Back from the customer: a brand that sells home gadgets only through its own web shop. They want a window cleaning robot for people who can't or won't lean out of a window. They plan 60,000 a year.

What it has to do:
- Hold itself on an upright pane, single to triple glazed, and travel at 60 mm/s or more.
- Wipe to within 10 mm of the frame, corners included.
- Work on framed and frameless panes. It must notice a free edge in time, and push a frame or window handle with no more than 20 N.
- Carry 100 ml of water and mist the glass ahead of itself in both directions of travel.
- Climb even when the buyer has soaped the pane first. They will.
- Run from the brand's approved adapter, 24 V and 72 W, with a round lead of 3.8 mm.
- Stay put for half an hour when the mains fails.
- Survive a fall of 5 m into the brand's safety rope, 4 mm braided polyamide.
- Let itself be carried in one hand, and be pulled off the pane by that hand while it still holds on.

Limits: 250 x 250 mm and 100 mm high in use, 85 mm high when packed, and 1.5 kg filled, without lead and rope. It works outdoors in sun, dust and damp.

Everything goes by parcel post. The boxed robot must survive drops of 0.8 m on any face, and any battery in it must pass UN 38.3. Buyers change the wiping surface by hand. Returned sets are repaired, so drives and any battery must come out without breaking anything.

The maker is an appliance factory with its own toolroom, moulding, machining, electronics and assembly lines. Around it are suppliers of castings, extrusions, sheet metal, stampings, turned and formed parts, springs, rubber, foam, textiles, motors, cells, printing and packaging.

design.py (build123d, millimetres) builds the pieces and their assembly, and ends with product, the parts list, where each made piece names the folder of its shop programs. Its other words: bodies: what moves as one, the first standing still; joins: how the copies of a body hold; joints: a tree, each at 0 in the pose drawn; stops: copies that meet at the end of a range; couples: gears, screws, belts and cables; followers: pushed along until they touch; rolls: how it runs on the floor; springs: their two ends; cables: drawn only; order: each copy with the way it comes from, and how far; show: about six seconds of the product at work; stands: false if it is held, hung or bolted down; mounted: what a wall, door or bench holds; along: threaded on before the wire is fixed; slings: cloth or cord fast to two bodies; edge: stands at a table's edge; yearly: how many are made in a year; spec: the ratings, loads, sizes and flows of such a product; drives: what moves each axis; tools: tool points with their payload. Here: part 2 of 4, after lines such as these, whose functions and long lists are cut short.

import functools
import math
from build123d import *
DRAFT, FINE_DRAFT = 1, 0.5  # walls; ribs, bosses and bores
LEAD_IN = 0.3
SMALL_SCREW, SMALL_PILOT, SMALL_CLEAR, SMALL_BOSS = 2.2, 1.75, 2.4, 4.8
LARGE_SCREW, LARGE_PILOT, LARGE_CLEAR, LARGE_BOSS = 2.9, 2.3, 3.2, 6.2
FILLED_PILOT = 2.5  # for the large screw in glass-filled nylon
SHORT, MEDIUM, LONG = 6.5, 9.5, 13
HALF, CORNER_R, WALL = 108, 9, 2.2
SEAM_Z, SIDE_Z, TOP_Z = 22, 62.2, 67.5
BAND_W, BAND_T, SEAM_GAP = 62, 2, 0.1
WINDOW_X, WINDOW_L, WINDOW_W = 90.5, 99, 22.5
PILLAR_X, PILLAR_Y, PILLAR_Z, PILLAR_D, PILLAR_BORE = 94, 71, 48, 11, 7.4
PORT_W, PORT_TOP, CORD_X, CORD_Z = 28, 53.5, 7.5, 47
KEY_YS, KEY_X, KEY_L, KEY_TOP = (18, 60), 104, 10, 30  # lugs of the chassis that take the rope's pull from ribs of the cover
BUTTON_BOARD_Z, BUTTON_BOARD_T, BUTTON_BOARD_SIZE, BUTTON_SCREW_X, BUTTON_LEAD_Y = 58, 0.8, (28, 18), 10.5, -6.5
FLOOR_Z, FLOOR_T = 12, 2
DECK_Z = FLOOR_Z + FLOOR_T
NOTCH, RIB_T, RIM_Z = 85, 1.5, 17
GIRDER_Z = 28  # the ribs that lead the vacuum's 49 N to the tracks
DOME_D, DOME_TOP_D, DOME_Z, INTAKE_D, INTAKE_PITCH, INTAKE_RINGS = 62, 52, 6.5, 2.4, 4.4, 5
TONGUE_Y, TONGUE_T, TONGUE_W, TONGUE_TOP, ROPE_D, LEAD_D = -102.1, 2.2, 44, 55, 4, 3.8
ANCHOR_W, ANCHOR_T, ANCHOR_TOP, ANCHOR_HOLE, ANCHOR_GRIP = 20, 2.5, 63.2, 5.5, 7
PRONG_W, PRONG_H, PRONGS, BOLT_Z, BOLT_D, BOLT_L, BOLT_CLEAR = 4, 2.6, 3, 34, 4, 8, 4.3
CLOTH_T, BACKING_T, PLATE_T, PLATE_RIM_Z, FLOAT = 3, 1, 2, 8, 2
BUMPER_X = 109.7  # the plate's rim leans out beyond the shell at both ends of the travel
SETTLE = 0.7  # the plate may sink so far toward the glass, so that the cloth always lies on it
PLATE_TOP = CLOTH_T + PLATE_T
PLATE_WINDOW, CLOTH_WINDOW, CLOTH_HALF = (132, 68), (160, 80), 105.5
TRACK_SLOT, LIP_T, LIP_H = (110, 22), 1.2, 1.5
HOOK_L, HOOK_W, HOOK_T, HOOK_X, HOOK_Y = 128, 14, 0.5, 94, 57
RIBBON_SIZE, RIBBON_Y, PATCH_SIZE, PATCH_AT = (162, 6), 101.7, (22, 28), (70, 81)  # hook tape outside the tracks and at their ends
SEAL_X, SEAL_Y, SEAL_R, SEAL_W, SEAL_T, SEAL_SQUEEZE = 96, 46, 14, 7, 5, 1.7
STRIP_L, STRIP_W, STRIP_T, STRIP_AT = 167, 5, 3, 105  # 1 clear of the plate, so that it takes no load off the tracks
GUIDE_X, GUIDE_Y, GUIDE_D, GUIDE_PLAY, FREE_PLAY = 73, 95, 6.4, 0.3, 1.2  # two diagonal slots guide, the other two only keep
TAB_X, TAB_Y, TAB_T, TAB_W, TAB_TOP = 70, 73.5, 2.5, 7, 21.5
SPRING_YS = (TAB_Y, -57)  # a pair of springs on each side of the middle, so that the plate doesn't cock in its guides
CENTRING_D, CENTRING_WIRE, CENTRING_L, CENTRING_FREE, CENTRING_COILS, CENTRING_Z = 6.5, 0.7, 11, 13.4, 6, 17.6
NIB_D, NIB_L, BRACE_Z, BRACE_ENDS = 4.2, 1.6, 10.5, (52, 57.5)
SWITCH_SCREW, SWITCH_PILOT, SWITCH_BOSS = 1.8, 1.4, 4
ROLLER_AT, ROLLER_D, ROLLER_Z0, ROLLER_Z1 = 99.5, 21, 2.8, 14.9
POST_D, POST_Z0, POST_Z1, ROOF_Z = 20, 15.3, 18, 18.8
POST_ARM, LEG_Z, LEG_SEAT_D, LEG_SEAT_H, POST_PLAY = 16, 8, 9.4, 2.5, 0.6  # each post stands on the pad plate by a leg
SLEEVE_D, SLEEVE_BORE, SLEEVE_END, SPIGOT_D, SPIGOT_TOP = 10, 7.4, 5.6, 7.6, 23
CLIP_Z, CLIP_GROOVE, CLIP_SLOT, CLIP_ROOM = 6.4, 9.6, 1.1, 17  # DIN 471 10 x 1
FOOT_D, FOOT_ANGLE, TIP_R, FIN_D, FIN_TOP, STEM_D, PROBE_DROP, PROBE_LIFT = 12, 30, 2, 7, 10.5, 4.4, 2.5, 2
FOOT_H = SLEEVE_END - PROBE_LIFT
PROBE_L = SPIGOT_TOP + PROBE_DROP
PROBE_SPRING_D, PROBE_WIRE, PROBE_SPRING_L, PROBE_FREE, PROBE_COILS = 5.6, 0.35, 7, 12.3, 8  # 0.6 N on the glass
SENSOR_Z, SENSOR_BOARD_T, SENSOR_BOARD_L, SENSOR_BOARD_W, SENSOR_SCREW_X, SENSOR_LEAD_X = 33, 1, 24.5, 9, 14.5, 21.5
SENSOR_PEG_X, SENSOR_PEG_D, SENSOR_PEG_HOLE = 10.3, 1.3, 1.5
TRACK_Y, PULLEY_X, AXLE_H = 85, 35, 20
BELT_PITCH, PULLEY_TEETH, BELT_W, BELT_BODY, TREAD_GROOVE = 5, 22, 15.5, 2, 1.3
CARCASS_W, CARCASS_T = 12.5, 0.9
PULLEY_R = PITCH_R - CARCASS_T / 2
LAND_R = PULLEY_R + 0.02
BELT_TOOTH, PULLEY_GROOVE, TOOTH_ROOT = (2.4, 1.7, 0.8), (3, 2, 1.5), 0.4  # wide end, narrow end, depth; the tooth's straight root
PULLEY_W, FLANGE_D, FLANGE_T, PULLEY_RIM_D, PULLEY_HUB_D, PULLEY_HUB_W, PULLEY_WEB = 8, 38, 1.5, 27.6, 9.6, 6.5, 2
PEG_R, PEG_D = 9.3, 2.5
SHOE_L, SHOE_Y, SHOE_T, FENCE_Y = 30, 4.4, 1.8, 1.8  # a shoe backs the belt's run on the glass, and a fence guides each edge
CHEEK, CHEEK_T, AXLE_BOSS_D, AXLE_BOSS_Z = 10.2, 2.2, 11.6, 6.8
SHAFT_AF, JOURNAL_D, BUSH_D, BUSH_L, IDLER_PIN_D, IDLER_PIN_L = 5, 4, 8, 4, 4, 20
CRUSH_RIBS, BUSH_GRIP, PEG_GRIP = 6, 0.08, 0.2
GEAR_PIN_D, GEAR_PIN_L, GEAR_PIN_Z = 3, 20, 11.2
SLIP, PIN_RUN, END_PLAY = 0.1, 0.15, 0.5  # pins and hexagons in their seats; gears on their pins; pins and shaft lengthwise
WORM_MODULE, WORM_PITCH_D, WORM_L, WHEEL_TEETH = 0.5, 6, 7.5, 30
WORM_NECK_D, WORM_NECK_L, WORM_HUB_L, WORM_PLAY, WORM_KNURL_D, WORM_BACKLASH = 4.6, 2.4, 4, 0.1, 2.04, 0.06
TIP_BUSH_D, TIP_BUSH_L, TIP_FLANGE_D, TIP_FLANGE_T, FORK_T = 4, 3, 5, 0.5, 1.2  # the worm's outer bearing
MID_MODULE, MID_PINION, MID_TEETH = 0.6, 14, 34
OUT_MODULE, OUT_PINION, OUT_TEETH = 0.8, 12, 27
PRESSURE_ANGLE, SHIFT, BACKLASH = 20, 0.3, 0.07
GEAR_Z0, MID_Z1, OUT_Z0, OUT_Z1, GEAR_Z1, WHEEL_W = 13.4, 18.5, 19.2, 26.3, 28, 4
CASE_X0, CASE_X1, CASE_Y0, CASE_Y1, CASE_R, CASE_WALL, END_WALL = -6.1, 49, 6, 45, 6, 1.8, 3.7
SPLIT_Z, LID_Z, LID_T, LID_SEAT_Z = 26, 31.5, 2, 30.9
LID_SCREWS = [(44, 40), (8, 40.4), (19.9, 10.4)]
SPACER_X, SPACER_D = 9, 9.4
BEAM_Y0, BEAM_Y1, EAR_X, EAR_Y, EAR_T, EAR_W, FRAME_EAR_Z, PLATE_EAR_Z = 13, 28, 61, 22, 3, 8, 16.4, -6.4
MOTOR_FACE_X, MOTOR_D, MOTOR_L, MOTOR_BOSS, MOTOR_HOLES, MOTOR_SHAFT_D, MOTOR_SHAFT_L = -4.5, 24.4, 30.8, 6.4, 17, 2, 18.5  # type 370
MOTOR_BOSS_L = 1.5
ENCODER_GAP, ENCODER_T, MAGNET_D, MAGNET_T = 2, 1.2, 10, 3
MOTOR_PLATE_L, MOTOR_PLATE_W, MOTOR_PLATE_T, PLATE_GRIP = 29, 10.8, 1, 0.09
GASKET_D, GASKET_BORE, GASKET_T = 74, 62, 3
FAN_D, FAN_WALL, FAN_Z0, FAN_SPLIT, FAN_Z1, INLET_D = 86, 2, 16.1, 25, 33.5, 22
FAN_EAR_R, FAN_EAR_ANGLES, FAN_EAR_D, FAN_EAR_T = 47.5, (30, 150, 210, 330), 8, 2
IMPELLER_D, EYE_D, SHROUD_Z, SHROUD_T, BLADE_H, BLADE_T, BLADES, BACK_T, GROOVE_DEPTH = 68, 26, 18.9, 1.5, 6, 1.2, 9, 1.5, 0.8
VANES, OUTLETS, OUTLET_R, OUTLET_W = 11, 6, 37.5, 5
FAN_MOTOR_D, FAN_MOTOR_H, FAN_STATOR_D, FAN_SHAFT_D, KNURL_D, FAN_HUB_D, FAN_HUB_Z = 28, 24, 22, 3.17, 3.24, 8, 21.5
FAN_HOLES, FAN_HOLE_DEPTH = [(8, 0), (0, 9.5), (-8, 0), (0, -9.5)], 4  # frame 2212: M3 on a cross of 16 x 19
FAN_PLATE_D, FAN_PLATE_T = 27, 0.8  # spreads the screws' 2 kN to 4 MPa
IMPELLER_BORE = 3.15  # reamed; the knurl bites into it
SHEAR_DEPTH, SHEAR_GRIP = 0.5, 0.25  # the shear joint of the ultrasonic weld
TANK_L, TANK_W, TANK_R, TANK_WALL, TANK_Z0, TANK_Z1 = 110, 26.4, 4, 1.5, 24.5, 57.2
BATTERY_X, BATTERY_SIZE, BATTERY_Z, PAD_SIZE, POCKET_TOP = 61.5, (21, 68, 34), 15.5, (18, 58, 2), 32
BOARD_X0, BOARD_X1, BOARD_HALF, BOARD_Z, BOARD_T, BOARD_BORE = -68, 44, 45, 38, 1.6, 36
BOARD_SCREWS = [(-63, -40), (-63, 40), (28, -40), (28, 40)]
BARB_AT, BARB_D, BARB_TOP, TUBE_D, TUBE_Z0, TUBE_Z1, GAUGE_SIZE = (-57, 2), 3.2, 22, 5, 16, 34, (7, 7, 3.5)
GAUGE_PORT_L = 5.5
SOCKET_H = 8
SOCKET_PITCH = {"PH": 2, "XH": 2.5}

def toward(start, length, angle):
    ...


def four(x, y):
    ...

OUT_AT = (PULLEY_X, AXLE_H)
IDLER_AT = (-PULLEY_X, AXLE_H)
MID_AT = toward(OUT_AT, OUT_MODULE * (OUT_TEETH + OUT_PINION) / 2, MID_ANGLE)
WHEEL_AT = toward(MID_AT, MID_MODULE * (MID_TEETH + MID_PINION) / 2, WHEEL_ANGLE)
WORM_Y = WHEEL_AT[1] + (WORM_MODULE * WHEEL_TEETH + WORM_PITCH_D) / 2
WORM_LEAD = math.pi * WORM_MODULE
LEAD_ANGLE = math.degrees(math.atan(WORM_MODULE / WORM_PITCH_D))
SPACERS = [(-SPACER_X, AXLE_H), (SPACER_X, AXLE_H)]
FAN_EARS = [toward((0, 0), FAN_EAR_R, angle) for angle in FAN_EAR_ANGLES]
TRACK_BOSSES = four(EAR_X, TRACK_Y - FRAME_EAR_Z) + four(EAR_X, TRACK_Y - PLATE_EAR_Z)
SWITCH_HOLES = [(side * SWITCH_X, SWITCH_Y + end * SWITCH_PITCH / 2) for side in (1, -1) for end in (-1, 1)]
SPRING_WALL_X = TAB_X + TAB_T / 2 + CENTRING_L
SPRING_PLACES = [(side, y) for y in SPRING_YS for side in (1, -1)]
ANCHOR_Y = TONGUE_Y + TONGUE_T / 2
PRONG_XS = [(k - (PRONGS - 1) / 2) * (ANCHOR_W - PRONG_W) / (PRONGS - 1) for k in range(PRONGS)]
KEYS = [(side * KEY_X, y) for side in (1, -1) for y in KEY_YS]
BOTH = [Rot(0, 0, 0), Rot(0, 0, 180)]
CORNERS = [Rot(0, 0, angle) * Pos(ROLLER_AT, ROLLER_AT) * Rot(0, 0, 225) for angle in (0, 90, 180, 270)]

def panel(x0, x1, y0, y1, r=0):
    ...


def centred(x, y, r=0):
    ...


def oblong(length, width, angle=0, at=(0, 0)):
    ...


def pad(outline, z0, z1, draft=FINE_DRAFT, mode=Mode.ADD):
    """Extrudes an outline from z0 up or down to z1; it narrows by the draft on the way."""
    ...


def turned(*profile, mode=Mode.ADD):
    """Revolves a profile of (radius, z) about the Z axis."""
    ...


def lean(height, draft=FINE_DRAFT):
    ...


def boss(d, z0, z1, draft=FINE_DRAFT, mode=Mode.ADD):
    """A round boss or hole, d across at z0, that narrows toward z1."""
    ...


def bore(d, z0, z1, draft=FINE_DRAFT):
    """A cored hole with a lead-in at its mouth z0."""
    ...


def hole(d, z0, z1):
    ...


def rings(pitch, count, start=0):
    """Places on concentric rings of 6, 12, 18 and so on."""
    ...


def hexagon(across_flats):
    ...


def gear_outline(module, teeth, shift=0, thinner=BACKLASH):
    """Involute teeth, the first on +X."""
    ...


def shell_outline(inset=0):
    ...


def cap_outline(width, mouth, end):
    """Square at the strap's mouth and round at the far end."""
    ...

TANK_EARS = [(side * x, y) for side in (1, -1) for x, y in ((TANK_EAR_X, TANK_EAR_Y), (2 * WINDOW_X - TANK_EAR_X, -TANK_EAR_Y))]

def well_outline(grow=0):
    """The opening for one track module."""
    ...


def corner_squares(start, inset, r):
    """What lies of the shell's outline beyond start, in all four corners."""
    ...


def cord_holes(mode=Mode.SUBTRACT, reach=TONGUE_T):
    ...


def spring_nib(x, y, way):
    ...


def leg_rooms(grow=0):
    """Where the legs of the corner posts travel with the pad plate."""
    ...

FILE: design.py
def make_chassis():
    tab_room = TAB_T / 2 + FLOAT + 0.45
    with BuildPart() as chassis:
        pad(shell_outline(), SEAM_Z, FLOOR_Z, DRAFT)
        pad(shell_outline(WALL), SEAM_Z, DECK_Z, DRAFT, Mode.SUBTRACT)
        # the corners are raised over the rollers
        pad(corner_squares(NOTCH - FLOOR_T, 1, 4), FLOOR_Z, ROOF_Z + FLOOR_T, DRAFT)
        pad(leg_rooms(FLOOR_T), FLOOR_Z, ROOF_Z + FLOOR_T, DRAFT)
        with PolarLocations(0, 4):
            pad(panel(NOTCH, 2 * HALF, NOTCH, 2 * HALF, 2), FLOOR_Z, POST_Z0, DRAFT, Mode.SUBTRACT)
        pad(corner_squares(NOTCH + 0.1, WALL, 2), POST_Z0, ROOF_Z, DRAFT, Mode.SUBTRACT)
        pad(leg_rooms(), FLOOR_Z, ROOF_Z, DRAFT, Mode.SUBTRACT)
        with Locations(*four(ROLLER_AT, ROLLER_AT)):  # the posts pass freely, so that a frame moves the pad plate by the rollers
            pad(oblong(ROLLER_D + POST_PLAY + 2 * FLOAT, ROLLER_D + POST_PLAY), POST_Z0, ROOF_Z, DRAFT, Mode.SUBTRACT)
            pad(oblong(SPIGOT_D + POST_PLAY + 2 * FLOAT, SPIGOT_D + POST_PLAY + 0.2), ROOF_Z, ROOF_Z + FLOOR_T, mode=Mode.SUBTRACT)
        with Locations(*CORNERS):
            with Locations((SENSOR_SCREW_X, 0)):
                boss(LARGE_BOSS, ROOF_Z + FLOOR_T, SENSOR_Z)
                pad(panel(SENSOR_PEG_X - SENSOR_SCREW_X - 1, 0, -0.9, 0.9), ROOF_Z + FLOOR_T, SENSOR_Z)
                boss(LARGE_PILOT, ROOF_Z, SENSOR_Z - SHORT - 1, mode=Mode.SUBTRACT)
                bore(SMALL_PILOT, SENSOR_Z, SENSOR_Z + SENSOR_BOARD_T - SHORT - 0.6)
            with Locations((SENSOR_PEG_X, 0)):  # clocks the sensor board
                boss(SENSOR_PEG_D, SENSOR_Z, SENSOR_Z + SENSOR_BOARD_T + 0.3)
        # the intake dome and the seat of the fan's gasket
        turned((0, DOME_Z), (DOME_TOP_D / 2, DOME_Z), (DOME_D / 2, FLOOR_Z), (0, FLOOR_Z))
        turned((0, DOME_Z + FLOOR_T), (DOME_TOP_D / 2 - 0.9, DOME_Z + FLOOR_T), (DOME_D / 2 - 0.9, DECK_Z), (0, DECK_Z), mode=Mode.SUBTRACT)
        with Locations(*rings(INTAKE_PITCH, INTAKE_RINGS)):
            boss(INTAKE_D, DOME_Z + FLOOR_T, DOME_Z, DRAFT, Mode.SUBTRACT)
        turned((GASKET_D / 2 + 0.5, DECK_Z), (GASKET_D / 2 + 2, DECK_Z), (GASKET_D / 2 + 1.9, DECK_Z + 1.2), (GASKET_D / 2 + 0.6, DECK_Z + 1.2))
        # ribs against the vacuum, the battery's pocket, and the ribs that centre the cover and carry the tanks
        with Locations((TANK_W / 2 + 1 - WINDOW_X, 0), (WINDOW_X - TANK_W / 2 - 1, 0)):
            pad(centred(RIB_T, 2 * SEAL_Y + 8), DECK_Z, RIM_Z + 1)
        with Locations((-EAR_X, 0), (EAR_X, 0)):
            pad(centred(RIB_T, 2 * (TRACK_Y - FRAME_EAR_Z)), DECK_Z, GIRDER_Z)
            with Locations((0, TRACK_Y - FRAME_EAR_Z), (0, FRAME_EAR_Z - TRACK_Y)):
                pad(centred(EAR_W, EAR_W + 1.6), GIRDER_Z, EAR_Y, mode=Mode.SUBTRACT)
        with Locations((BATTERY_X, 0)):
            pad(centred(BATTERY_SIZE[0] + 5, BATTERY_SIZE[1] + 5, 2.5), DECK_Z, POCKET_TOP)
            pad(centred(BATTERY_SIZE[0] + 1.6, BATTERY_SIZE[1] + 1.6, 0.8), POCKET_TOP, DECK_Z, mode=Mode.SUBTRACT)
        with Locations((0, -SEAL_Y), (0, SEAL_Y)):
            pad(centred(2 * (HALF - WALL - SEAM_GAP), RIB_T), DECK_Z, TANK_Z0)
        with Locations(*[Rot(0, 0, angle) * Pos(0, y) for angle in (90, 270) for y in (-SEAL_Y, SEAL_Y)]):
            pad(panel(HALF - 7, HALF - WALL - SEAM_GAP, -RIB_T / 2, RIB_T / 2), DECK_Z, TANK_Z0)
        with Locations(*[Rot(0, 0, angle) * Pos(0, y) for angle in (0, 90, 180, 270) for y in (-SEAL_Y, SEAL_Y)]):
            pad(panel(HALF - WALL - 1, HALF - 1, -RIB_T / 2, RIB_T / 2), DECK_Z, SEAM_Z)
        for x, y in KEYS:
            with Locations((x, y)):
                pad(panel(math.copysign(-0.1, x), math.copysign(HALF - WALL - KEY_X - 0.15, x), -KEY_L, 0), DECK_Z, KEY_TOP)
                pad(panel(math.copysign(1, x), math.copysign(HALF - 1 - KEY_X, x), 0.1 - KEY_L, -0.1), DECK_Z, SEAM_Z)
        # screw bosses
        for places, top in ((TRACK_BOSSES, EAR_Y), (FAN_EARS, FAN_SPLIT - FAN_EAR_T), (TANK_EARS, TANK_Z0), (BOARD_SCREWS, BOARD_Z)):
            with Locations(*places):
                boss(LARGE_BOSS, DECK_Z, top)
                bore(LARGE_PILOT, top, DECK_Z - 0.6 if top < BOARD_Z else top - MEDIUM)
        with Locations(*BOARD_SCREWS):
            boss(LARGE_CLEAR + 0.2, FLOOR_Z, BOARD_Z - MEDIUM - FLOOR_T, mode=Mode.SUBTRACT)
        with Locations(*four(PILLAR_X, PILLAR_Y)):
            boss(PILLAR_D, DECK_Z, PILLAR_Z, DRAFT)
            boss(PILLAR_BORE, FLOOR_Z, PILLAR_Z - FLOOR_T, DRAFT, Mode.SUBTRACT)
            hole(LARGE_CLEAR, PILLAR_Z - FLOOR_T, PILLAR_Z)
        with Locations(BARB_AT):  # the pressure tap
            boss(BARB_D + 0.1, DECK_Z, BARB_TOP)
            boss(1.3, BARB_TOP, FLOOR_Z, mode=Mode.SUBTRACT)
        # the pad plate's guides, the track wells, and the places of bump switches and centring springs
        for y, play in ((GUIDE_Y, GUIDE_PLAY), (-GUIDE_Y, FREE_PLAY)):
            with Locations((-GUIDE_X, -y), (GUIDE_X, y)):
                pad(oblong(GUIDE_D + 2 * FLOAT + 3.6, GUIDE_D + play + 3.3), DECK_Z, RIM_Z)
                pad(oblong(GUIDE_D + 2 * FLOAT + 0.06, GUIDE_D + play), RIM_Z, FLOOR_Z, mode=Mode.SUBTRACT)
        with Locations(*BOTH):
            pad(well_outline(RIB_T), DECK_Z, DECK_Z + 2, 0)
            pad(well_outline(), DECK_Z + 2, FLOOR_Z, mode=Mode.SUBTRACT)
        with Locations(*SWITCH_HOLES):
            boss(SWITCH_BOSS, FLOOR_Z, FLOOR_Z - 4)
            bore(SWITCH_PILOT, DECK_Z, FLOOR_Z - 2.9)
        for side in (1, -1):
            with Locations((side * TAB_X, -TAB_Y)):
                pad(centred(2 * tab_room, TAB_W + 1), DECK_Z, FLOOR_Z, mode=Mode.SUBTRACT)
        for side, y in SPRING_PLACES:
            with Locations((0, y)):  # the springs of a pair push along one line
                pad(panel(side * SPRING_WALL_X, side * (TAB_X - tab_room), -TAB_W / 2 - 0.5, TAB_W / 2 + 0.5), DECK_Z, FLOOR_Z, mode=Mode.SUBTRACT)
                pad(panel(side * (SPRING_WALL_X + FLOOR_T), side * SPRING_WALL_X, -TAB_W, TAB_W), DECK_Z, SEAM_Z)
            spring_nib(side * SPRING_WALL_X, y, -side)
        # the tongue that holds the lead and guides the rope, with the wall that stiffens the floor under the rope anchor's foot
        with Locations((0, TONGUE_Y)):
            pad(centred(TONGUE_W, TONGUE_T), DECK_Z, TONGUE_TOP)
            with Locations((TONGUE_W / 2 - TONGUE_T / 2, 0), (TONGUE_T / 2 - TONGUE_W / 2, 0)):
                pad(panel(-TONGUE_T / 2, TONGUE_T / 2, 0, 3.8), DECK_Z, TONGUE_TOP)
        well_x, well_y = PULLEY_X + AXLE_H + 1.5 + RIB_T, TRACK_Y + CHEEK + CHEEK_T + 0.6
        for x0, x1 in ((-well_x, 1 - TONGUE_W / 2), (ANCHOR_W / 2 + 0.4 - CORD_X, well_x)):
            pad(panel(x0, x1, -well_y - RIB_T, -well_y), DECK_Z + 2, SEAM_Z)
        with Locations((-CORD_X, ANCHOR_Y)):
            pad(panel(ANCHOR_W / 2 + 0.4, ANCHOR_W / 2 + 0.4 + RIB_T, -TONGUE_T / 2, 2), DECK_Z, SEAM_Z)
            pad(panel(CORD_X + TONGUE_T - TONGUE_W / 2, ANCHOR_W / 2 + 0.4, 0, ANCHOR_T + 1), DECK_Z + 2, DECK_Z, 0, Mode.SUBTRACT)
        cord_holes()
    return chassis.part


def make_rope_anchor():
    """Bolted behind the tongue, whose smaller hole keeps the rope off the steel. Of a fall its foot takes 250 N, and its prongs 550 N at 15 MPa;
    the cover hands these on to the chassis by four keys at 20 MPa, so that its screws bear no shear."""
    top = ANCHOR_TOP - CORD_Z
    with BuildPart() as anchor:
        with BuildSketch() as outline:
            add(panel(-ANCHOR_W / 2, ANCHOR_W / 2, DECK_Z - CORD_Z, top))
            for left, right in zip(PRONG_XS, PRONG_XS[1:]):
                add(panel(left + PRONG_W / 2, right - PRONG_W / 2, top - PRONG_H, top + 1), mode=Mode.SUBTRACT)
            fillet(outline.vertices(), 1.2)
            Circle(ANCHOR_HOLE / 2, mode=Mode.SUBTRACT)
            with Locations((0, BOLT_Z - CORD_Z)):
                Circle(BOLT_CLEAR / 2, mode=Mode.SUBTRACT)
        extrude(amount=ANCHOR_T)
    return anchor.part


def plate_outline(half, notch):
    """A square with its corners cut back for the rollers."""
    with BuildSketch() as outline:
        Rectangle(2 * half, 2 * half)
        with PolarLocations(0, 4):
            add(panel(notch, 2 * HALF, notch, 2 * HALF, 10), mode=Mode.SUBTRACT)
    return outline.sketch


def lip_outline():
    return centred(*[size + 2 * LIP_T for size in TRACK_SLOT], 2 + LIP_T)


def seal_outline(grow):
    return centred(2 * (SEAL_X + grow), 2 * (SEAL_Y + grow), SEAL_R + grow)


HOOKS = [Pos(0, y) for y in (HOOK_Y, -HOOK_Y)] + [Pos(x, 0) * Rot(0, 0, 90) for x in (HOOK_X, -HOOK_X)]
RIBBONS, PATCHES = [(0, RIBBON_Y), (0, -RIBBON_Y)], four(*PATCH_AT)
SEAL_RIB_Z = FLOOR_Z - SEAL_T + SEAL_SQUEEZE


def make_pad_plate():
    with BuildPart() as plate:
        pad(plate_outline(HALF, NOTCH - 0.5), PLATE_RIM_Z, CLOTH_T, DRAFT)
        with BuildSketch(Plane.XZ):
            nose = [(HALF - 0.2, CLOTH_T), (BUMPER_X - lean(RIB_T, DRAFT), PLATE_RIM_Z - RIB_T), (BUMPER_X, PLATE_RIM_Z)]
            Polygon(*nose, *[(-x, z) for x, z in reversed(nose)], align=None)
        extrude(amount=NOTCH - 0.8, both=True)
        pad(plate_outline(HALF - PLATE_T, NOTCH - 0.5 - PLATE_T), PLATE_RIM_Z, PLATE_TOP, DRAFT, Mode.SUBTRACT)
        pad(centred(2 * HALF - PLATE_T, 2 * (NOTCH - 0.5 - PLATE_T)), PLATE_RIM_Z, PLATE_TOP, DRAFT, Mode.SUBTRACT)
        with Locations(*[corner * Pos(POST_ARM, 0) for corner in CORNERS]):  # the seats of the corner posts; a slot clocks each
            boss(LEG_SEAT_D, LEG_Z, CLOTH_T)
            boss(LEG_SEAT_D, LEG_Z, LEG_Z + LEG_SEAT_H)
            bore(LARGE_BOSS + SLIP, LEG_Z + LEG_SEAT_H, LEG_Z, 0)
            pad(centred(RIB_T + SLIP, LEG_SEAT_D + 1), LEG_Z + LEG_SEAT_H, LEG_Z, 0, Mode.SUBTRACT)
            boss(LARGE_BOSS - 0.2, CLOTH_T, LEG_Z - PLATE_T, mode=Mode.SUBTRACT)
            hole(LARGE_CLEAR, LEG_Z - PLATE_T, LEG_Z)
        # the rib that the seal ring lies on, the openings, guides and tabs
        pad(seal_outline(RIB_T / 2 + 0.1), PLATE_TOP, SEAL_RIB_Z, DRAFT)
        pad(seal_outline(-RIB_T / 2 - 0.1), SEAL_RIB_Z, PLATE_TOP, DRAFT, Mode.SUBTRACT)
        pad(centred(PLATE_WINDOW[0] + 2 * RIB_T, PLATE_WINDOW[1] + 2 * RIB_T, 10 + RIB_T), PLATE_TOP, PLATE_RIM_Z, DRAFT)
        pad(centred(*PLATE_WINDOW, 10), PLATE_RIM_Z, CLOTH_T, DRAFT, Mode.SUBTRACT)
        with Locations(*BOTH):
            with Locations((0, TRACK_Y)):
                pad(lip_outline(), CLOTH_T, CLOTH_T - LIP_H, DRAFT)  # locates the cloth and keeps it out of the belt
                pad(centred(*TRACK_SLOT, 2), PLATE_TOP, CLOTH_T - LIP_H, DRAFT, Mode.SUBTRACT)
            with Locations((PLATE_WINDOW[0] / 2 + 8, 0)):
                with GridLocations(4.5, 5, 2, 9):
                    hole(INTAKE_D, CLOTH_T, PLATE_TOP)
        with Locations(*four(PILLAR_X, PILLAR_Y)):  # the driver's way to the cover's screws
            hole(PILLAR_BORE, CLOTH_T, PLATE_TOP)
        with Locations(*four(GUIDE_X, GUIDE_Y)):
            boss(GUIDE_D + 0.1, PLATE_TOP, RIM_Z + SETTLE)
            bore(LARGE_PILOT, RIM_Z + SETTLE, PLATE_TOP)
        with Locations(*[(side * TAB_X, y) for side in (1, -1) for y in (*SPRING_YS, -TAB_Y)]):
            pad(centred(TAB_T + 0.2, TAB_W), PLATE_TOP, TAB_TOP)
        for side, y in SPRING_PLACES:
            face = TAB_X + TAB_T / 2
            spring_nib(side * face, y, side)
            for edge, end in zip((-1, 1), BRACE_ENDS):  # two ribs brace the tab against its spring
                with Locations((0, y + edge * (TAB_W / 2 - RIB_T / 2 - 0.3))):
                    pad(panel(side * TAB_X, side * end, -RIB_T / 2, RIB_T / 2), PLATE_TOP, BRACE_Z)
            pad(panel(side * (face + 0.1 + 2 * NIB_L), side * (face + 0.1), y - TAB_W / 2 + 0.5, y + TAB_W / 2 - 0.5), CLOTH_T, PLATE_TOP, 0, Mode.SUBTRACT)
        for places, (length, width) in ((HOOKS, (HOOK_L, HOOK_W)), (RIBBONS, RIBBON_SIZE), (PATCHES, PATCH_SIZE)):
            with Locations(*places):
                pad(centred(length + 0.6, width + 0.6, 2), CLOTH_T, CLOTH_T + HOOK_T, 0, Mode.SUBTRACT)
    return plate.part


def hook_tape(length, width):
    with BuildPart() as tape:  # its hooks stand 1 into the cloth's backing and aren't drawn
        extrude(centred(length, width, 2), HOOK_T)
    return tape.part


def make_hook_strip():
    return hook_tape(HOOK_L, HOOK_W)


def make_hook_ribbon():
    return hook_tape(*RIBBON_SIZE)


def make_hook_patch():
    return hook_tape(*PATCH_SIZE)


def cloth_layer(thickness):
    with BuildPart() as layer:
        with BuildSketch():
            add(plate_outline(CLOTH_HALF, NOTCH - 1))
            RectangleRounded(*CLOTH_WINDOW, 12, mode=Mode.SUBTRACT)
            with Locations((0, TRACK_Y), (0, -TRACK_Y)):
                add(lip_outline(), mode=Mode.SUBTRACT)
        extrude(amount=thickness)
    return layer.part


def make_cloth():
    return cloth_layer(CLOTH_T - BACKING_T)


def make_cloth_backing():
    return cloth_layer(BACKING_T)


def make_seal_ring():
    with BuildPart() as seal:
        with BuildSketch():
            add(seal_outline(SEAL_W / 2))
            add(seal_outline(-SEAL_W / 2), mode=Mode.SUBTRACT)
        extrude(amount=SEAL_T)
    return seal.part


def make_edge_strip():
    with BuildPart() as strip:
        extrude(centred(STRIP_W, STRIP_L, 1), STRIP_T)
    return strip.part


def coil(d, wire, length):
    with BuildPart() as spring:
        boss(d, 0, length, 0)
        hole(d - 2 * wire, 0, length)
    return spring.part


def make_centring_spring():
    return coil(CENTRING_D, CENTRING_WIRE, CENTRING_L)


def make_probe_spring():
    return coil(PROBE_SPRING_D, PROBE_WIRE, PROBE_SPRING_L)


def make_corner_post():
    with BuildPart() as post:
        boss(POST_D, POST_Z1, POST_Z0, DRAFT)
        pad(oblong(POST_ARM + 7.2, 7.2, 0, (POST_ARM / 2, 0)), POST_Z1, POST_Z0, DRAFT)
        boss(SLEEVE_D + 2 * lean(POST_Z0 - CLIP_Z - CLIP_SLOT), POST_Z0, SLEEVE_END)
        turned((CLIP_GROOVE / 2, CLIP_Z), (SLEEVE_D, CLIP_Z), (SLEEVE_D, CLIP_Z + CLIP_SLOT), (CLIP_GROOVE / 2, CLIP_Z + CLIP_SLOT), mode=Mode.SUBTRACT)
        boss(SPIGOT_D, POST_Z1, SPIGOT_TOP)
        chamfer(post.edges().group_by(Axis.Z)[-1], LEAD_IN)
        boss(SLEEVE_BORE, SLEEVE_END, FIN_TOP + PROBE_LIFT + 0.5, mode=Mode.SUBTRACT)
        boss(PROBE_SPRING_D + 0.6, FIN_TOP, FIN_TOP + PROBE_SPRING_L, mode=Mode.SUBTRACT)
        boss(STEM_D + 0.35, FIN_TOP + PROBE_SPRING_L, SPIGOT_TOP, mode=Mode.SUBTRACT)
        with Locations((POST_ARM, 0)):
            boss(LARGE_BOSS + 2 * lean(POST_Z0 - LEG_Z), POST_Z0, LEG_Z)
            pad(centred(RIB_T + 2 * lean(POST_Z1 - LEG_Z), LEG_SEAT_D), POST_Z1, LEG_Z)
            bore(LARGE_PILOT, LEG_Z, LEG_Z - PLATE_T + MEDIUM + 0.6)
    return post.part

def make_roller():
    web_z = CLIP_Z + CLIP_SLOT + 0.2
    with BuildPart() as roller:
        boss(ROLLER_D, ROLLER_Z1, ROLLER_Z0)
        fillet(roller.edges().group_by(Axis.Z)[0], 0.8)
        boss(CLIP_ROOM, ROLLER_Z0, web_z, DRAFT, Mode.SUBTRACT)
        bore(SLEEVE_D + 0.55, ROLLER_Z1, web_z)
        inner, outer, taper = SLEEVE_D / 2 + 1.8, ROLLER_D / 2 - 1.8, lean(ROLLER_Z1 - web_z, DRAFT)
        turned((inner, ROLLER_Z1), (outer, ROLLER_Z1), (outer - taper, web_z + 1.8), (inner + taper, web_z + 1.8), mode=Mode.SUBTRACT)
    return roller.part


def make_probe():
    """Its foot is a flat cone, higher than it drops, so that the pane's edge lifts it again: with 1 N at a friction of 0.4, and 6 N at 1.2."""
    tip = toward((0, TIP_R), TIP_R, FOOT_ANGLE - 90)
    rim = (FOOT_D / 2, tip[1] + lean(FOOT_D / 2 - tip[0], FOOT_ANGLE))
    with BuildPart() as probe:
        with PolarLocations(0, 2, 0, 180):
            pad(centred(FIN_D + 1, RIB_T), FOOT_H, FIN_TOP, 0)  # fins guide the foot and seat the spring
        boss(FIN_D, 0, PROBE_L, 0, Mode.INTERSECT)
        with BuildSketch(Plane.XZ):
            with BuildLine():
                TangentArc((0, 0), tip, tangent=(1, 0))
                Polyline(tip, rim, (FOOT_D / 2, FOOT_H), (STEM_D / 2, FOOT_H), (STEM_D / 2, PROBE_L), (0, PROBE_L), (0, 0))
            make_face()
        revolve(axis=Axis.Z)
        bore(SMALL_PILOT, PROBE_L, PROBE_L - SHORT - 0.5)
    return probe.part


# ---------------------------------------------------------------- track module

CASE_Z = CHEEK + CHEEK_T  # the floor of the gear case


def case_outline(inset=0, end_inset=None):
    with BuildSketch() as outline:
        add(panel(CASE_X0 + (inset if end_inset is None else end_inset), CASE_X1 - inset, CASE_Y0 + inset, CASE_Y1 - inset))
        fillet(outline.vertices().group_by(Axis.X)[-1], CASE_R - inset)
        fillet(outline.vertices().group_by(Axis.X)[0], 1)
    return outline.sketch


def beam_outline():
    """The cheek that joins both axles and ends in the two ears."""
    with BuildSketch() as outline:
        add(panel(-PULLEY_X - 7, PULLEY_X + 7, BEAM_Y0, BEAM_Y1, 6))
        add(panel(-EAR_X - EAR_W / 2, EAR_X + EAR_W / 2, EAR_Y, BEAM_Y1, 1))
        add(panel(-PULLEY_X - AXLE_H, PULLEY_X + AXLE_H, AXLE_H - 2, BEAM_Y1, 3))
    return outline.sketch


def ear_holes(z, mode=Mode.SUBTRACT, reach=EAR_T + 0.1):
    with Locations(*[Location((x, EAR_Y, z), (-90, 0, 0)) for x in (-EAR_X, EAR_X)]):
        boss(LARGE_CLEAR, 0, reach, 0, mode)


def ears(root_z, hole_z):
    with Locations((-EAR_X, EAR_Y + EAR_T / 2), (EAR_X, EAR_Y + EAR_T / 2)):
        pad(centred(EAR_W, EAR_T), root_z, hole_z + EAR_W / 2)
    ear_holes(hole_z)


def motor_seat(z):
    """One half of the motor plate's slot, of the window behind it and of the room for the can, from the split to z."""
    with Locations((MOTOR_FACE_X, WORM_Y)):
        pad(panel(-0.15, MOTOR_PLATE_T + 0.15, -MOTOR_PLATE_L / 2 - 0.3, MOTOR_PLATE_L / 2 + 0.05), SPLIT_Z, z, mode=Mode.SUBTRACT)  # the mesh seats it at the far end
        pad(panel(0, END_WALL, -MOTOR_D / 2, MOTOR_D / 2), SPLIT_Z, z, mode=Mode.SUBTRACT)
        pad(panel(-END_WALL, 0.3, -MOTOR_D / 2 - 0.4, MOTOR_D / 2 + 0.4), SPLIT_Z, z, mode=Mode.SUBTRACT)
        rib = MOTOR_PLATE_T  # crush ribs grip both faces and drive the plate against the far end, as the lid is screwed down
        faces = [(MOTOR_PLATE_T / 2 + x, y) for x, y in four((MOTOR_PLATE_T + rib - PLATE_GRIP) / 2, MOTOR_PLATE_L / 2 - 0.9)]
        with Locations(*faces, (MOTOR_PLATE_T / 2, (PLATE_GRIP - MOTOR_PLATE_L - rib) / 2)):
            boss(rib, z, SPLIT_Z + math.copysign(2 * LEAD_IN, z - SPLIT_Z), 0)


def belt_guide(side):
    """One cheek's fence beside the belt, and its half of the shoe."""
    pad(panel(-SHOE_L / 2, SHOE_L / 2, FENCE_Y, CASE_Y0 + RIB_T, 1), side * CHEEK, side * PULLEY_W, DRAFT)
    with GridLocations(SHOE_L - 8, 0, 2, 1):
        pad(panel(-2, 2, CASE_Y0, BEAM_Y0 + RIB_T), side * CHEEK, side * PULLEY_W, DRAFT)
    pad(panel(0.5 - SHOE_L / 2, SHOE_L / 2 - 0.5, SHOE_Y, SHOE_Y + SHOE_T, 0.8), side * PULLEY_W, side * LEAD_IN)


def bush_seat(mouth, floor):
    """A cored seat whose crush ribs centre the bush; its floor and the shaft's shoulder shut it in."""
    rib, start = BUSH_D / 8, mouth + math.copysign(2 * LEAD_IN, floor - mouth)
    bore(BUSH_D + SLIP, mouth, floor, 0)
    with PolarLocations((BUSH_D - BUSH_GRIP + rib) / 2, CRUSH_RIBS):
        boss(rib, floor, start, 0)


def make_track_frame():
    with BuildPart() as frame:
        pad(case_outline(), SPLIT_Z, CHEEK)
        pad(beam_outline(), CASE_Z, CHEEK, DRAFT)
        flare = lean(SPLIT_Z - CHEEK)  # over the belt's fence the wall leans the other way, for the mould
        pad(panel(CASE_X0 - flare, SHOE_L / 2, CASE_Y0 - flare, BEAM_Y0 + RIB_T, 1 + flare), CHEEK, SPLIT_Z)
        pad(case_outline(CASE_WALL, END_WALL), SPLIT_Z, CASE_Z, mode=Mode.SUBTRACT)
        motor_seat(2 * SPLIT_Z - LID_Z)
        pad(panel(CASE_X0 - 1, MOTOR_FACE_X + 0.2, WORM_Y - MOTOR_D / 2 - 0.3, WORM_Y + MOTOR_D / 2 + 0.3), SPLIT_Z, CASE_Z, mode=Mode.SUBTRACT)
        ears(CASE_Z, FRAME_EAR_Z)
        belt_guide(1)
        with Locations(*LID_SCREWS):
            boss(LARGE_BOSS, CASE_Z, SPLIT_Z)
            bore(FILLED_PILOT, SPLIT_Z, CASE_Z)
        with Locations(MID_AT, WHEEL_AT):
            boss(2 * GEAR_PIN_D, CASE_Z, GEAR_Z0 - 0.2)
            bore(GEAR_PIN_D + SLIP, GEAR_Z0 - 0.2, GEAR_PIN_Z, 0)  # the pins are shut in by the lid
        with Locations(OUT_AT, IDLER_AT):
            boss(AXLE_BOSS_D - 2, CHEEK, AXLE_BOSS_Z)
        with Locations(OUT_AT):
            boss(SHAFT_AF + 1.4, CASE_Z, AXLE_BOSS_Z, mode=Mode.SUBTRACT)
        with Locations(IDLER_AT):
            bore(IDLER_PIN_D + SLIP, AXLE_BOSS_Z, (IDLER_PIN_L + END_PLAY) / 2)  # the pin is shut in by the side plate
        with Locations(*SPACERS):
            boss(LARGE_BOSS, CHEEK, 0)
            bore(FILLED_PILOT, 0, CHEEK)
    return frame.part


def make_gear_lid():
    lip = CASE_WALL + SEAM_GAP
    with BuildPart() as lid:
        pad(case_outline(), SPLIT_Z, LID_Z + LID_T)
        pad(case_outline(CASE_WALL, END_WALL), SPLIT_Z, LID_Z, mode=Mode.SUBTRACT)
        motor_seat(LID_Z)
        pad(panel(CASE_X0 - 1, MOTOR_FACE_X + 0.2, WORM_Y - MOTOR_D / 2 - 0.3, WORM_Y + MOTOR_D / 2 + 0.3), SPLIT_Z, LID_Z + LID_T, mode=Mode.SUBTRACT)
        for x0, x1, y0, y1 in ((16, 36, CASE_Y1 - lip - 1, CASE_Y1 - lip), (0, 14, CASE_Y0 + lip, CASE_Y0 + lip + 1), (CASE_X1 - lip - 1, CASE_X1 - lip, 28, 34)):
            pad(panel(x0, x1, y0, y1), SPLIT_Z + 1, SPLIT_Z - 1.2, 0)  # lips centre the lid
            pad(panel(x0 - 0.2, x1 + 0.2, y0 - 0.2, y1 + 0.2), LID_Z, SPLIT_Z)
        with Locations(*LID_SCREWS):
            boss(LARGE_BOSS + 2.2, LID_Z, LID_SEAT_Z - LID_T)
            boss(LARGE_BOSS, LID_Z, SPLIT_Z)
            boss(LARGE_CLEAR + 0.1, SPLIT_Z, LID_SEAT_Z, mode=Mode.SUBTRACT)
            boss(LARGE_BOSS - 0.2, LID_Z + LID_T, LID_SEAT_Z, mode=Mode.SUBTRACT)  # the heads lie sunk, to pass the well's edge
        with Locations(MID_AT, WHEEL_AT):
            boss(2 * GEAR_PIN_D, LID_Z, GEAR_Z1 + 0.2)
            bore(GEAR_PIN_D + SLIP, GEAR_Z1 + 0.2, GEAR_PIN_Z + GEAR_PIN_L + END_PLAY)
        with Locations(OUT_AT):
            boss(AXLE_BOSS_D, LID_Z, OUT_Z1 + 0.3)
            bush_seat(OUT_Z1 + 0.3, OUT_Z1 + 0.3 + BUSH_L)
            hole(JOURNAL_D + 1, OUT_Z1 + BUSH_L, LID_Z)
        start, r, end = MOTOR_FACE_X + TIP_BUSH_Z + TIP_FLANGE_T, TIP_BUSH_D / 2, SPLIT_Z - TIP_BUSH_D / 2 - 0.5
        with Locations((start, WORM_Y)):  # a fork takes the bush at the worm's tip
            pad(panel(0, TIP_BUSH_L - TIP_FLANGE_T, -r - FORK_T, r + FORK_T), LID_Z, end)
        with BuildSketch(Plane.YZ.offset(start)):
            with Locations((WORM_Y, SPLIT_Z)):
                Circle(r)
                Polygon((-r, 0), (-r, -r), (-r - 0.4, end - SPLIT_Z), (r + 0.4, end - SPLIT_Z), (r, -r), (r, 0), align=None)
        extrude(amount=TIP_BUSH_L, mode=Mode.SUBTRACT)
    return lid.part


def make_side_plate():
    with BuildPart() as plate:
        pad(beam_outline(), -CHEEK, -CASE_Z, DRAFT)
        ears(-CHEEK, PLATE_EAR_Z)
        belt_guide(-1)
        with Locations(OUT_AT):
            boss(AXLE_BOSS_D, -CHEEK, -AXLE_BOSS_Z)
            bush_seat(-AXLE_BOSS_Z, -AXLE_BOSS_Z - BUSH_L)
        with Locations(IDLER_AT):
            boss(AXLE_BOSS_D - 2, -CHEEK, -AXLE_BOSS_Z)
            bore(IDLER_PIN_D + SLIP, -AXLE_BOSS_Z, -(IDLER_PIN_L + END_PLAY) / 2)
        with Locations(*SPACERS):
            boss(SPACER_D, -CHEEK, 1.2)
            bore(LARGE_BOSS + SLIP / 2, 1.2, 0, 0)
            boss(LARGE_BOSS, -CASE_Z, -CHEEK_T, mode=Mode.SUBTRACT)
            hole(LARGE_CLEAR, -CHEEK_T, 0)
    return plate.part


def make_motor_plate():
    with BuildPart() as plate:
        with BuildSketch():
            RectangleRounded(MOTOR_PLATE_L, MOTOR_PLATE_W, 1)
            Circle(MOTOR_BOSS / 2 + 0.05, mode=Mode.SUBTRACT)
            with GridLocations(MOTOR_HOLES, 0, 2, 1):
                Circle(LARGE_CLEAR / 2, mode=Mode.SUBTRACT)
        extrude(amount=MOTOR_PLATE_T)
    return plate.part


def make_track_motor():
    rear = -MOTOR_L - ENCODER_GAP
    with BuildPart() as motor:
        boss(MOTOR_D, 0, -MOTOR_L, 0)
        fillet(motor.edges().group_by(Axis.Z)[-1], 0.8)
        boss(MOTOR_BOSS, 0, MOTOR_BOSS_L, 0)
        boss(MOTOR_BOSS, -MOTOR_L, rear, 0)
        boss(MOTOR_D - 1, rear, rear - ENCODER_T, 0)  # the encoder's board with its Hall sensor and socket
        pad(panel(-MAGNET_D / 2 - 2.6, -MAGNET_D / 2 - 1, -2, 2), rear - ENCODER_T, rear - ENCODER_T - MAGNET_T, 0)
        pad(panel(MAGNET_D / 2 + 1, MAGNET_D / 2 + 5, -5, 5), rear - ENCODER_T, rear - ENCODER_T - 4.5, 0)
        hole(MOTOR_SHAFT_D + 0.04, 2, rear - ENCODER_T)
        with GridLocations(MOTOR_HOLES, 0, 2, 1):
            hole(3, 0, -4)
    return motor.part


def make_track_motor_shaft():
    magnet_z = -MOTOR_L - ENCODER_GAP - ENCODER_T - 0.5
    with BuildPart() as shaft:
        boss(MOTOR_SHAFT_D - 0.01, magnet_z, MOTOR_SHAFT_L, 0)
        chamfer(shaft.edges().group_by(Axis.Z)[-1], 0.2)
        boss(WORM_KNURL_D, WORM_Z + WORM_END, WORM_Z - WORM_NECK_L, 0)  # a knurl under the worm's hub, drawn plain
        boss(MAGNET_D, magnet_z, magnet_z - MAGNET_T, 0)
    return shaft.part


WORM_D, WORM_ROOT_D, WORM_BORE = WORM_PITCH_D + 2 * WORM_MODULE, WORM_PITCH_D - 2.5 * WORM_MODULE, MOTOR_SHAFT_D
WORM_END = -WORM_NECK_L - WORM_HUB_L
WORM_Z = MOTOR_BOSS_L + WORM_PLAY - WORM_END  # its thrust goes into the motor's front bush one way, and into the tip bush the other
TIP_BUSH_Z = WORM_Z + WORM_L + WORM_PLAY


def worm_gap(d):
    """The width of the thread's groove at a diameter."""
    return WORM_LEAD / 2 + WORM_BACKLASH + (d - WORM_PITCH_D) * math.tan(math.radians(PRESSURE_ANGLE))


def make_worm():
    over = WORM_D + 0.2
    with BuildSketch(Plane.XZ) as groove:
        Polygon(*[(d / 2, side * worm_gap(d) / 2) for d, side in ((WORM_ROOT_D, -1), (over, -1), (over, 1), (WORM_ROOT_D, 1))], align=None)
    with BuildLine() as path:
        Helix(WORM_LEAD, WORM_LEAD, WORM_PITCH_D / 2)
    with BuildPart() as turn:
        sweep(groove.sketch, path.line, is_frenet=True)
    with BuildPart() as worm:
        Cylinder(WORM_D / 2, WORM_L, rotation=(0, 0, 45), align=(Align.CENTER, Align.CENTER, Align.MIN))
        for k in range(-1, math.ceil(WORM_L / WORM_LEAD) + 1):
            add(Pos(0, 0, k * WORM_LEAD) * turn.part, mode=Mode.SUBTRACT)
        boss(WORM_NECK_D, 0, -WORM_NECK_L, 0)
        boss(WORM_D, -WORM_NECK_L, WORM_END, 0)
        hole(WORM_BORE, WORM_END, WORM_L)
    return worm.part


def make_worm_wheel():
    hub = MID_MODULE * (MID_PINION + 2 + 2 * SHIFT) + 0.2
    with BuildPart() as wheel:
        pad(gear_outline(MID_MODULE, MID_PINION, SHIFT), GEAR_Z0, OUT_Z0, 0)
        boss(hub + 0.1, GEAR_Z1 - WHEEL_W, OUT_Z0)
        teeth = gear_outline(WORM_MODULE, WHEEL_TEETH, 0, 0)  # right-handed, at the worm's lead angle
        twist = math.degrees(lean(WHEEL_W, LEAD_ANGLE) / (WORM_MODULE * WHEEL_TEETH))
        loft([Pos(0, 0, z) * Rot(0, 0, side * twist) * teeth for z, side in ((GEAR_Z1 - WHEEL_W, -1), (GEAR_Z1, 1))], ruled=True)
        turned((3.4, GEAR_Z1), (5.6, GEAR_Z1), (5.5, GEAR_Z1 - 2.4), (3.5, GEAR_Z1 - 2.4), mode=Mode.SUBTRACT)
        gear_bore()
    return wheel.part


def gear_bore():
    """Runs on a pin; cored from both ends."""
    middle = (GEAR_Z0 + GEAR_Z1) / 2
    for end in (GEAR_Z0, GEAR_Z1):
        bore(GEAR_PIN_D + PIN_RUN + 2 * lean(end - middle), end, middle)


def make_middle_gear():
    rim = MID_MODULE * (MID_TEETH / 2 - 1.25 - SHIFT) - 1.8
    with BuildPart() as gear:
        pad(gear_outline(MID_MODULE, MID_TEETH, -SHIFT), GEAR_Z0, MID_Z1, 0)
        turned((GEAR_PIN_D + 0.4, GEAR_Z0), (rim, GEAR_Z0), (rim - 0.1, MID_Z1 - 2.3), (GEAR_PIN_D + 0.5, MID_Z1 - 2.3), mode=Mode.SUBTRACT)
        pad(gear_outline(OUT_MODULE, OUT_PINION, SHIFT), MID_Z1, OUT_Z1, 0)
        boss(2 * GEAR_PIN_D, OUT_Z1, GEAR_Z1)
        gear_bore()
    return gear.part


def make_output_gear():
    rim, hub = OUT_MODULE * (OUT_TEETH / 2 - 1.25 - SHIFT) - 2.2, SHAFT_AF + 3.8
    with BuildPart() as gear:
        pad(gear_outline(OUT_MODULE, OUT_TEETH, -SHIFT), OUT_Z0, OUT_Z1, 0)
        boss(hub, OUT_Z0, CASE_Z + 0.2)
        turned((hub / 2 + 0.3, OUT_Z1), (rim, OUT_Z1), (rim - 0.1, OUT_Z0 + 2.6), (hub / 2 + 0.4, OUT_Z0 + 2.6), mode=Mode.SUBTRACT)
        for end in (CASE_Z + 0.2, OUT_Z1):
            pad(hexagon(SHAFT_AF + SLIP + 2 * lean(end - OUT_Z0)), end, OUT_Z0, mode=Mode.SUBTRACT)
    return gear.part


HEX_Z0, HEX_Z1, JOURNAL_L = END_PLAY / 2 - AXLE_BOSS_Z, OUT_Z1 + 0.3 - END_PLAY / 2, BUSH_L - 0.2


def make_output_shaft():
    end = JOURNAL_D / 2 - 0.02
    with BuildPart() as shaft:
        z0, z1 = HEX_Z0 - JOURNAL_L, HEX_Z1 + JOURNAL_L
        turned((0, z0), (end - LEAD_IN, z0), (end, z0 + LEAD_IN), (end, z1 - LEAD_IN), (end - LEAD_IN, z1), (0, z1))
        pad(hexagon(SHAFT_AF), HEX_Z0, HEX_Z1, 0)
    return shaft.part


def tooth_outline(wide, narrow, depth, radius):
    """A belt tooth or pulley groove on +Y, from radius inward."""
    with BuildSketch() as outline:
        Polygon((-narrow / 2, radius - depth), (narrow / 2, radius - depth), (wide / 2, radius), (wide / 2, radius + depth), (-wide / 2, radius + depth), (-wide / 2, radius), align=None)
    return outline.sketch


def pulley_half():
    """Two halves stand back to back between the cheeks; the peg of each is pressed into a hexagon in the other, whose flats give."""
    with BuildPart() as half:
        with BuildSketch():
            Circle(PULLEY_R)
            with PolarLocations(0, PULLEY_TEETH):
                add(tooth_outline(*PULLEY_GROOVE, PULLEY_R), mode=Mode.SUBTRACT)
        extrude(amount=PULLEY_W)
        boss(FLANGE_D, PULLEY_W, PULLEY_W + FLANGE_T, 0)
        boss(PULLEY_RIM_D, PULLEY_W + FLANGE_T, PULLEY_WEB, DRAFT, Mode.SUBTRACT)
        boss(PULLEY_HUB_D, PULLEY_WEB, PULLEY_HUB_W)
        with PolarLocations(0, 3, 30, 180):
            pad(centred(PULLEY_RIM_D + 0.6, 1.3), PULLEY_WEB, PULLEY_HUB_W - 0.5)
        with Locations((PEG_R, 0)):
            turned((0, 0), (PEG_D / 2, 0), (PEG_D / 2, LEAD_IN - PULLEY_WEB), (PEG_D / 2 - LEAD_IN, -PULLEY_WEB), (0, -PULLEY_WEB))
        with Locations((-PEG_R, 0)):
            pad(hexagon(PEG_D - PEG_GRIP), 0, PULLEY_WEB, 0, Mode.SUBTRACT)
    return half.part


def make_drive_pulley_half():
    with BuildPart() as half:
        add(pulley_half())
        pad(hexagon(SHAFT_AF + SLIP + 2 * lean(PULLEY_HUB_W)), PULLEY_HUB_W, 0, mode=Mode.SUBTRACT)
    return half.part


def make_idler_half():
    with BuildPart() as half:
        add(pulley_half())
        bore(IDLER_PIN_D + 0.25, PULLEY_HUB_W, 0)
    return half.part


def make_belt_carcass():
    with BuildPart() as carcass:  # it lies on the pitch line; woven 1 shorter than it sits, it takes up the axles' play and keeps 10 N of tension
        with BuildSketch(Plane.XY.offset(-CARCASS_W / 2)):
            SlotCenterToCenter(2 * PULLEY_X, 2 * (LAND_R + CARCASS_T))
            SlotCenterToCenter(2 * PULLEY_X, 2 * LAND_R, mode=Mode.SUBTRACT)
        extrude(amount=CARCASS_W)
    return carcass.part


def make_belt():
    steps = round(2 * PULLEY_X / BELT_PITCH)
    half = [Pos(BELT_PITCH * k - PULLEY_X, 0) for k in range(steps)] + [Pos(PULLEY_X, 0) * Rot(0, 0, -360 * k / PULLEY_TEETH) for k in range(PULLEY_TEETH // 2)]
    places = [turn * place for turn in BOTH for place in half]
    with BuildPart() as belt:
        with BuildSketch(Plane.XY.offset(-BELT_W / 2)):
            SlotCenterToCenter(2 * PULLEY_X, 2 * AXLE_H)
            SlotCenterToCenter(2 * PULLEY_X, 2 * LAND_R, mode=Mode.SUBTRACT)
            with Locations(*places):
                add(tooth_outline(*BELT_TOOTH, LAND_R - TOOTH_ROOT))
                add(tooth_outline(TREAD_GROOVE, TREAD_GROOVE - 0.3, AXLE_H - LAND_R - BELT_BODY, AXLE_H), mode=Mode.SUBTRACT)
        extrude(amount=BELT_W)
        add(make_belt_carcass(), mode=Mode.SUBTRACT)
    return belt.part


# ---------------------------------------------------------------- fan

BLADE_Z = SHROUD_Z + SHROUD_T
BACK_Z = BLADE_Z + BLADE_H


def make_fan_gasket():
    with BuildPart() as gasket:
        boss(GASKET_D, 0, GASKET_T, 0)
        hole(GASKET_BORE, 0, GASKET_T)
    return gasket.part


def fan_ears(z):
    with Locations(*[Rot(0, 0, angle) for angle in FAN_EAR_ANGLES]):
        pad(cap_outline(FAN_EAR_D, FAN_D / 2 - 1.5, FAN_EAR_R + FAN_EAR_D / 2).rotate(Axis.Z, -90), FAN_SPLIT, z, DRAFT)
    with Locations(*FAN_EARS):
        hole(LARGE_CLEAR, FAN_SPLIT, z)


def make_fan_base():
    floor, inside = FAN_Z0 + FAN_WALL, FAN_D / 2 - FAN_WALL
    with BuildPart() as base:
        boss(FAN_D, FAN_SPLIT, FAN_Z0, DRAFT)
        boss(2 * inside, FAN_SPLIT, floor, DRAFT, Mode.SUBTRACT)
        turned((inside, FAN_SPLIT), (inside + 0.9, FAN_SPLIT), (inside + 0.9, FAN_SPLIT + 1), (inside, FAN_SPLIT + 1))  # centres the cover
        fan_ears(FAN_SPLIT - FAN_EAR_T)
        boss(INLET_D + 2.8, floor, BLADE_Z - 0.3, DRAFT)  # the inlet reaches into the impeller's eye
        turned((0, FAN_Z0), (INLET_D / 2 + 1.5, FAN_Z0), (INLET_D / 2 + 0.1, FAN_Z0 + 1.4), (INLET_D / 2, BLADE_Z), (0, BLADE_Z), mode=Mode.SUBTRACT)
        with PolarLocations(0, VANES):  # diffuser vanes
            pad(oblong(15.5, 1.3, 66, (IMPELLER_D / 2 + 3.9, 0)), floor, FAN_SPLIT)
    return base.part


def make_fan_cover():
    ceiling, inside = FAN_Z1 - FAN_WALL, FAN_D / 2 - FAN_WALL
    with BuildPart() as cover:
        boss(FAN_D, FAN_SPLIT, FAN_Z1, DRAFT)
        fan_ears(FAN_SPLIT + FAN_EAR_T)
        boss(2 * inside, FAN_SPLIT, ceiling, DRAFT, Mode.SUBTRACT)
        hole(2 * inside + 2, FAN_SPLIT, FAN_SPLIT + 1.2)
        with BuildSketch(Plane.XY.offset(ceiling)):
            for k in range(OUTLETS):
                with BuildLine(mode=Mode.PRIVATE) as middle:
                    CenterArc((0, 0), OUTLET_R, 360 * k / OUTLETS - 21, 42)
                SlotArc(middle.line.edge(), OUTLET_W)
        extrude(amount=FAN_WALL, mode=Mode.SUBTRACT)
        boss(FAN_MOTOR_D + 1.5, FAN_Z1, FAN_Z1 + 1.2, DRAFT)  # centres the motor
        boss(FAN_MOTOR_D - 1.8, FAN_Z1 + 1.2, FAN_Z1, DRAFT, Mode.SUBTRACT)
        with PolarLocations(0, OUTLETS, 30):
            pad(panel(FAN_MOTOR_D / 2, inside, -RIB_T / 2, RIB_T / 2), FAN_Z1, FAN_Z1 + 1.2)
        hole(FAN_HUB_D, ceiling, FAN_Z1)
        with Locations(*FAN_HOLES):
            hole(LARGE_CLEAR, ceiling, FAN_Z1)
    return cover.part


def make_fan_motor_plate():
    with BuildPart() as plate:
        with BuildSketch():
            Circle(FAN_PLATE_D / 2)
            Circle(FAN_HUB_D / 2, mode=Mode.SUBTRACT)
            with Locations(*FAN_HOLES):
                Circle(LARGE_CLEAR / 2, mode=Mode.SUBTRACT)
        extrude(amount=FAN_PLATE_T)
    return plate.part


def blade_outline(thickness):
    """One backward-curved blade."""
    with BuildSketch() as outline:
        with BuildLine(mode=Mode.PRIVATE) as middle:
            ThreePointArc(toward((0, 0), EYE_D / 2 + 2, 0), toward((0, 0), (EYE_D + IMPELLER_D) / 4, -42), toward((0, 0), IMPELLER_D / 2 - 2, -72))
        SlotArc(middle.line.edge(), thickness)
    return outline.sketch


def make_impeller():
    with BuildPart() as impeller:
        boss(IMPELLER_D, BACK_Z, BACK_Z + BACK_T, 0)
        with PolarLocations(0, BLADES):
            pad(blade_outline(BLADE_T + 0.1), BACK_Z, BLADE_Z - GROOVE_DEPTH)
        turned((0, FAN_HUB_Z), (FAN_HUB_D / 2 - 1, FAN_HUB_Z), (FAN_HUB_D / 2 - 0.5, BACK_Z - 1.5), (FAN_HUB_D / 2 + 1, BACK_Z), (0, BACK_Z))
        bore(IMPELLER_BORE, BACK_Z + BACK_T, FAN_HUB_Z, 0)
    return impeller.part


def make_impeller_shroud():
    with BuildPart() as shroud:
        boss(IMPELLER_D, SHROUD_Z, BLADE_Z, 0)
        hole(EYE_D, SHROUD_Z, BLADE_Z)
        with PolarLocations(0, BLADES):  # a wide step locates each blade, and the narrow one below it melts
            pad(blade_outline(BLADE_T + 0.15), BLADE_Z, BLADE_Z - GROOVE_DEPTH + SHEAR_DEPTH, 0, Mode.SUBTRACT)
            pad(blade_outline(BLADE_T - SHEAR_GRIP), BLADE_Z, BLADE_Z - GROOVE_DEPTH, 0, Mode.SUBTRACT)
    return shroud.part


def make_fan_motor_stator():
    with BuildPart() as stator:
        boss(FAN_MOTOR_D - 2, 0, 4, 0)
        boss(9, 4, FAN_MOTOR_H - 3, 0)  # the tube with the two ball bearings
        boss(FAN_STATOR_D, 6, FAN_MOTOR_H - 4, 0)
        with PolarLocations(FAN_STATOR_D * 0.42, 9):
            pad(centred(FAN_STATOR_D * 0.3, 0.9), 6, FAN_MOTOR_H, 0, Mode.SUBTRACT)
        hole(FAN_SHAFT_D + 0.04, 0, FAN_MOTOR_H)
        with Locations(*FAN_HOLES):
            hole(3, 0, FAN_HOLE_DEPTH)
    return stator.part


def make_fan_motor_rotor():
    with BuildPart() as rotor:
        boss(FAN_MOTOR_D, 4.5, FAN_MOTOR_H, 0)
        chamfer(rotor.edges().group_by(Axis.Z)[-1], 1)
        hole(FAN_STATOR_D + 0.5, 4.5, FAN_MOTOR_H - 2.8)
        with PolarLocations(8, 6):
            hole(5, FAN_MOTOR_H - 3, FAN_MOTOR_H)
        boss(FAN_SHAFT_D, FAN_MOTOR_H, FAN_HUB_Z - FAN_Z1, 0)
        with BuildSketch(Plane.XY.offset(FAN_HUB_Z - FAN_Z1 + 1)):  # a straight knurl
            Polygon(*[toward((0, 0), (FAN_SHAFT_D - 0.05 if k % 2 else KNURL_D) / 2, 360 * k / 40) for k in range(40)], align=None)
        extrude(amount=BACK_Z - FAN_HUB_Z)
    return rotor.part


# ---------------------------------------------------------------- boards and bought parts


def make_main_board():
    with BuildPart() as board:
        with BuildSketch():
            add(panel(BOARD_X0, BOARD_X1, -BOARD_HALF, BOARD_HALF, 3))
            Circle(BOARD_BORE / 2, mode=Mode.SUBTRACT)
            with Locations(*BOARD_SCREWS):
                Circle(LARGE_CLEAR / 2, mode=Mode.SUBTRACT)
        extrude(amount=BOARD_T)
    return board.part


def make_button_board():
    with BuildPart() as board:
        with BuildSketch():
            RectangleRounded(*BUTTON_BOARD_SIZE, 2)
            with GridLocations(2 * BUTTON_SCREW_X, 0, 2, 1):
                Circle(SMALL_CLEAR / 2, mode=Mode.SUBTRACT)
        extrude(amount=BUTTON_BOARD_T)
    return board.part


def make_sensor_board():
    with BuildPart() as board:
        with BuildSketch():
            add(panel(-SENSOR_BOARD_W / 2, SENSOR_BOARD_L, -SENSOR_BOARD_W / 2, SENSOR_BOARD_W / 2, 3))
            with Locations((SENSOR_SCREW_X, 0)):
                Circle(SMALL_CLEAR / 2, mode=Mode.SUBTRACT)
            with Locations((SENSOR_PEG_X, 0)):
                Circle(SENSOR_PEG_HOLE / 2, mode=Mode.SUBTRACT)
        extrude(amount=SENSOR_BOARD_T)
    return board.part


@functools.cache
def make_socket(series, poles):
    """A JST header with its keyed plug in it."""
    pitch = SOCKET_PITCH[series]
    length, width = (poles + 1) * pitch, 2.25 * pitch
    with BuildPart() as socket:
        pad(centred(length, width), 0, SOCKET_H - 2, 0)
        pad(centred(length - 0.4, width - 1), SOCKET_H - 2, SOCKET_H, 0)
        pad(panel(-pitch / 2, pitch / 2, width / 2 - 0.5, width / 2), 2, SOCKET_H - 2, 0, Mode.SUBTRACT)
    return socket.part


def make_pressure_sensor():
    with BuildPart() as sensor:
        pad(centred(*GAUGE_SIZE[:2]), 0, GAUGE_SIZE[2], 0)
        boss(BARB_D, GAUGE_SIZE[2], GAUGE_SIZE[2] + GAUGE_PORT_L, 0)  # it is soldered under the board, so that its port faces the tap
        hole(1, GAUGE_SIZE[2], GAUGE_SIZE[2] + GAUGE_PORT_L)
    return sensor.part


def make_pressure_tube():
    with BuildPart() as tube:
        boss(TUBE_D, TUBE_Z0, TUBE_Z1, 0)
        hole(BARB_D - 0.2, TUBE_Z0, TUBE_Z1)
    return tube.part


def make_battery():
    with BuildPart() as pack:
        pad(centred(*BATTERY_SIZE[:2]), 0, BATTERY_SIZE[2], 0)
        fillet(pack.edges(), 1.5)
    return pack.part


def make_battery_pad():
    with BuildPart() as foam:
        extrude(centred(*PAD_SIZE[:2], 1), PAD_SIZE[2])
    return foam.part
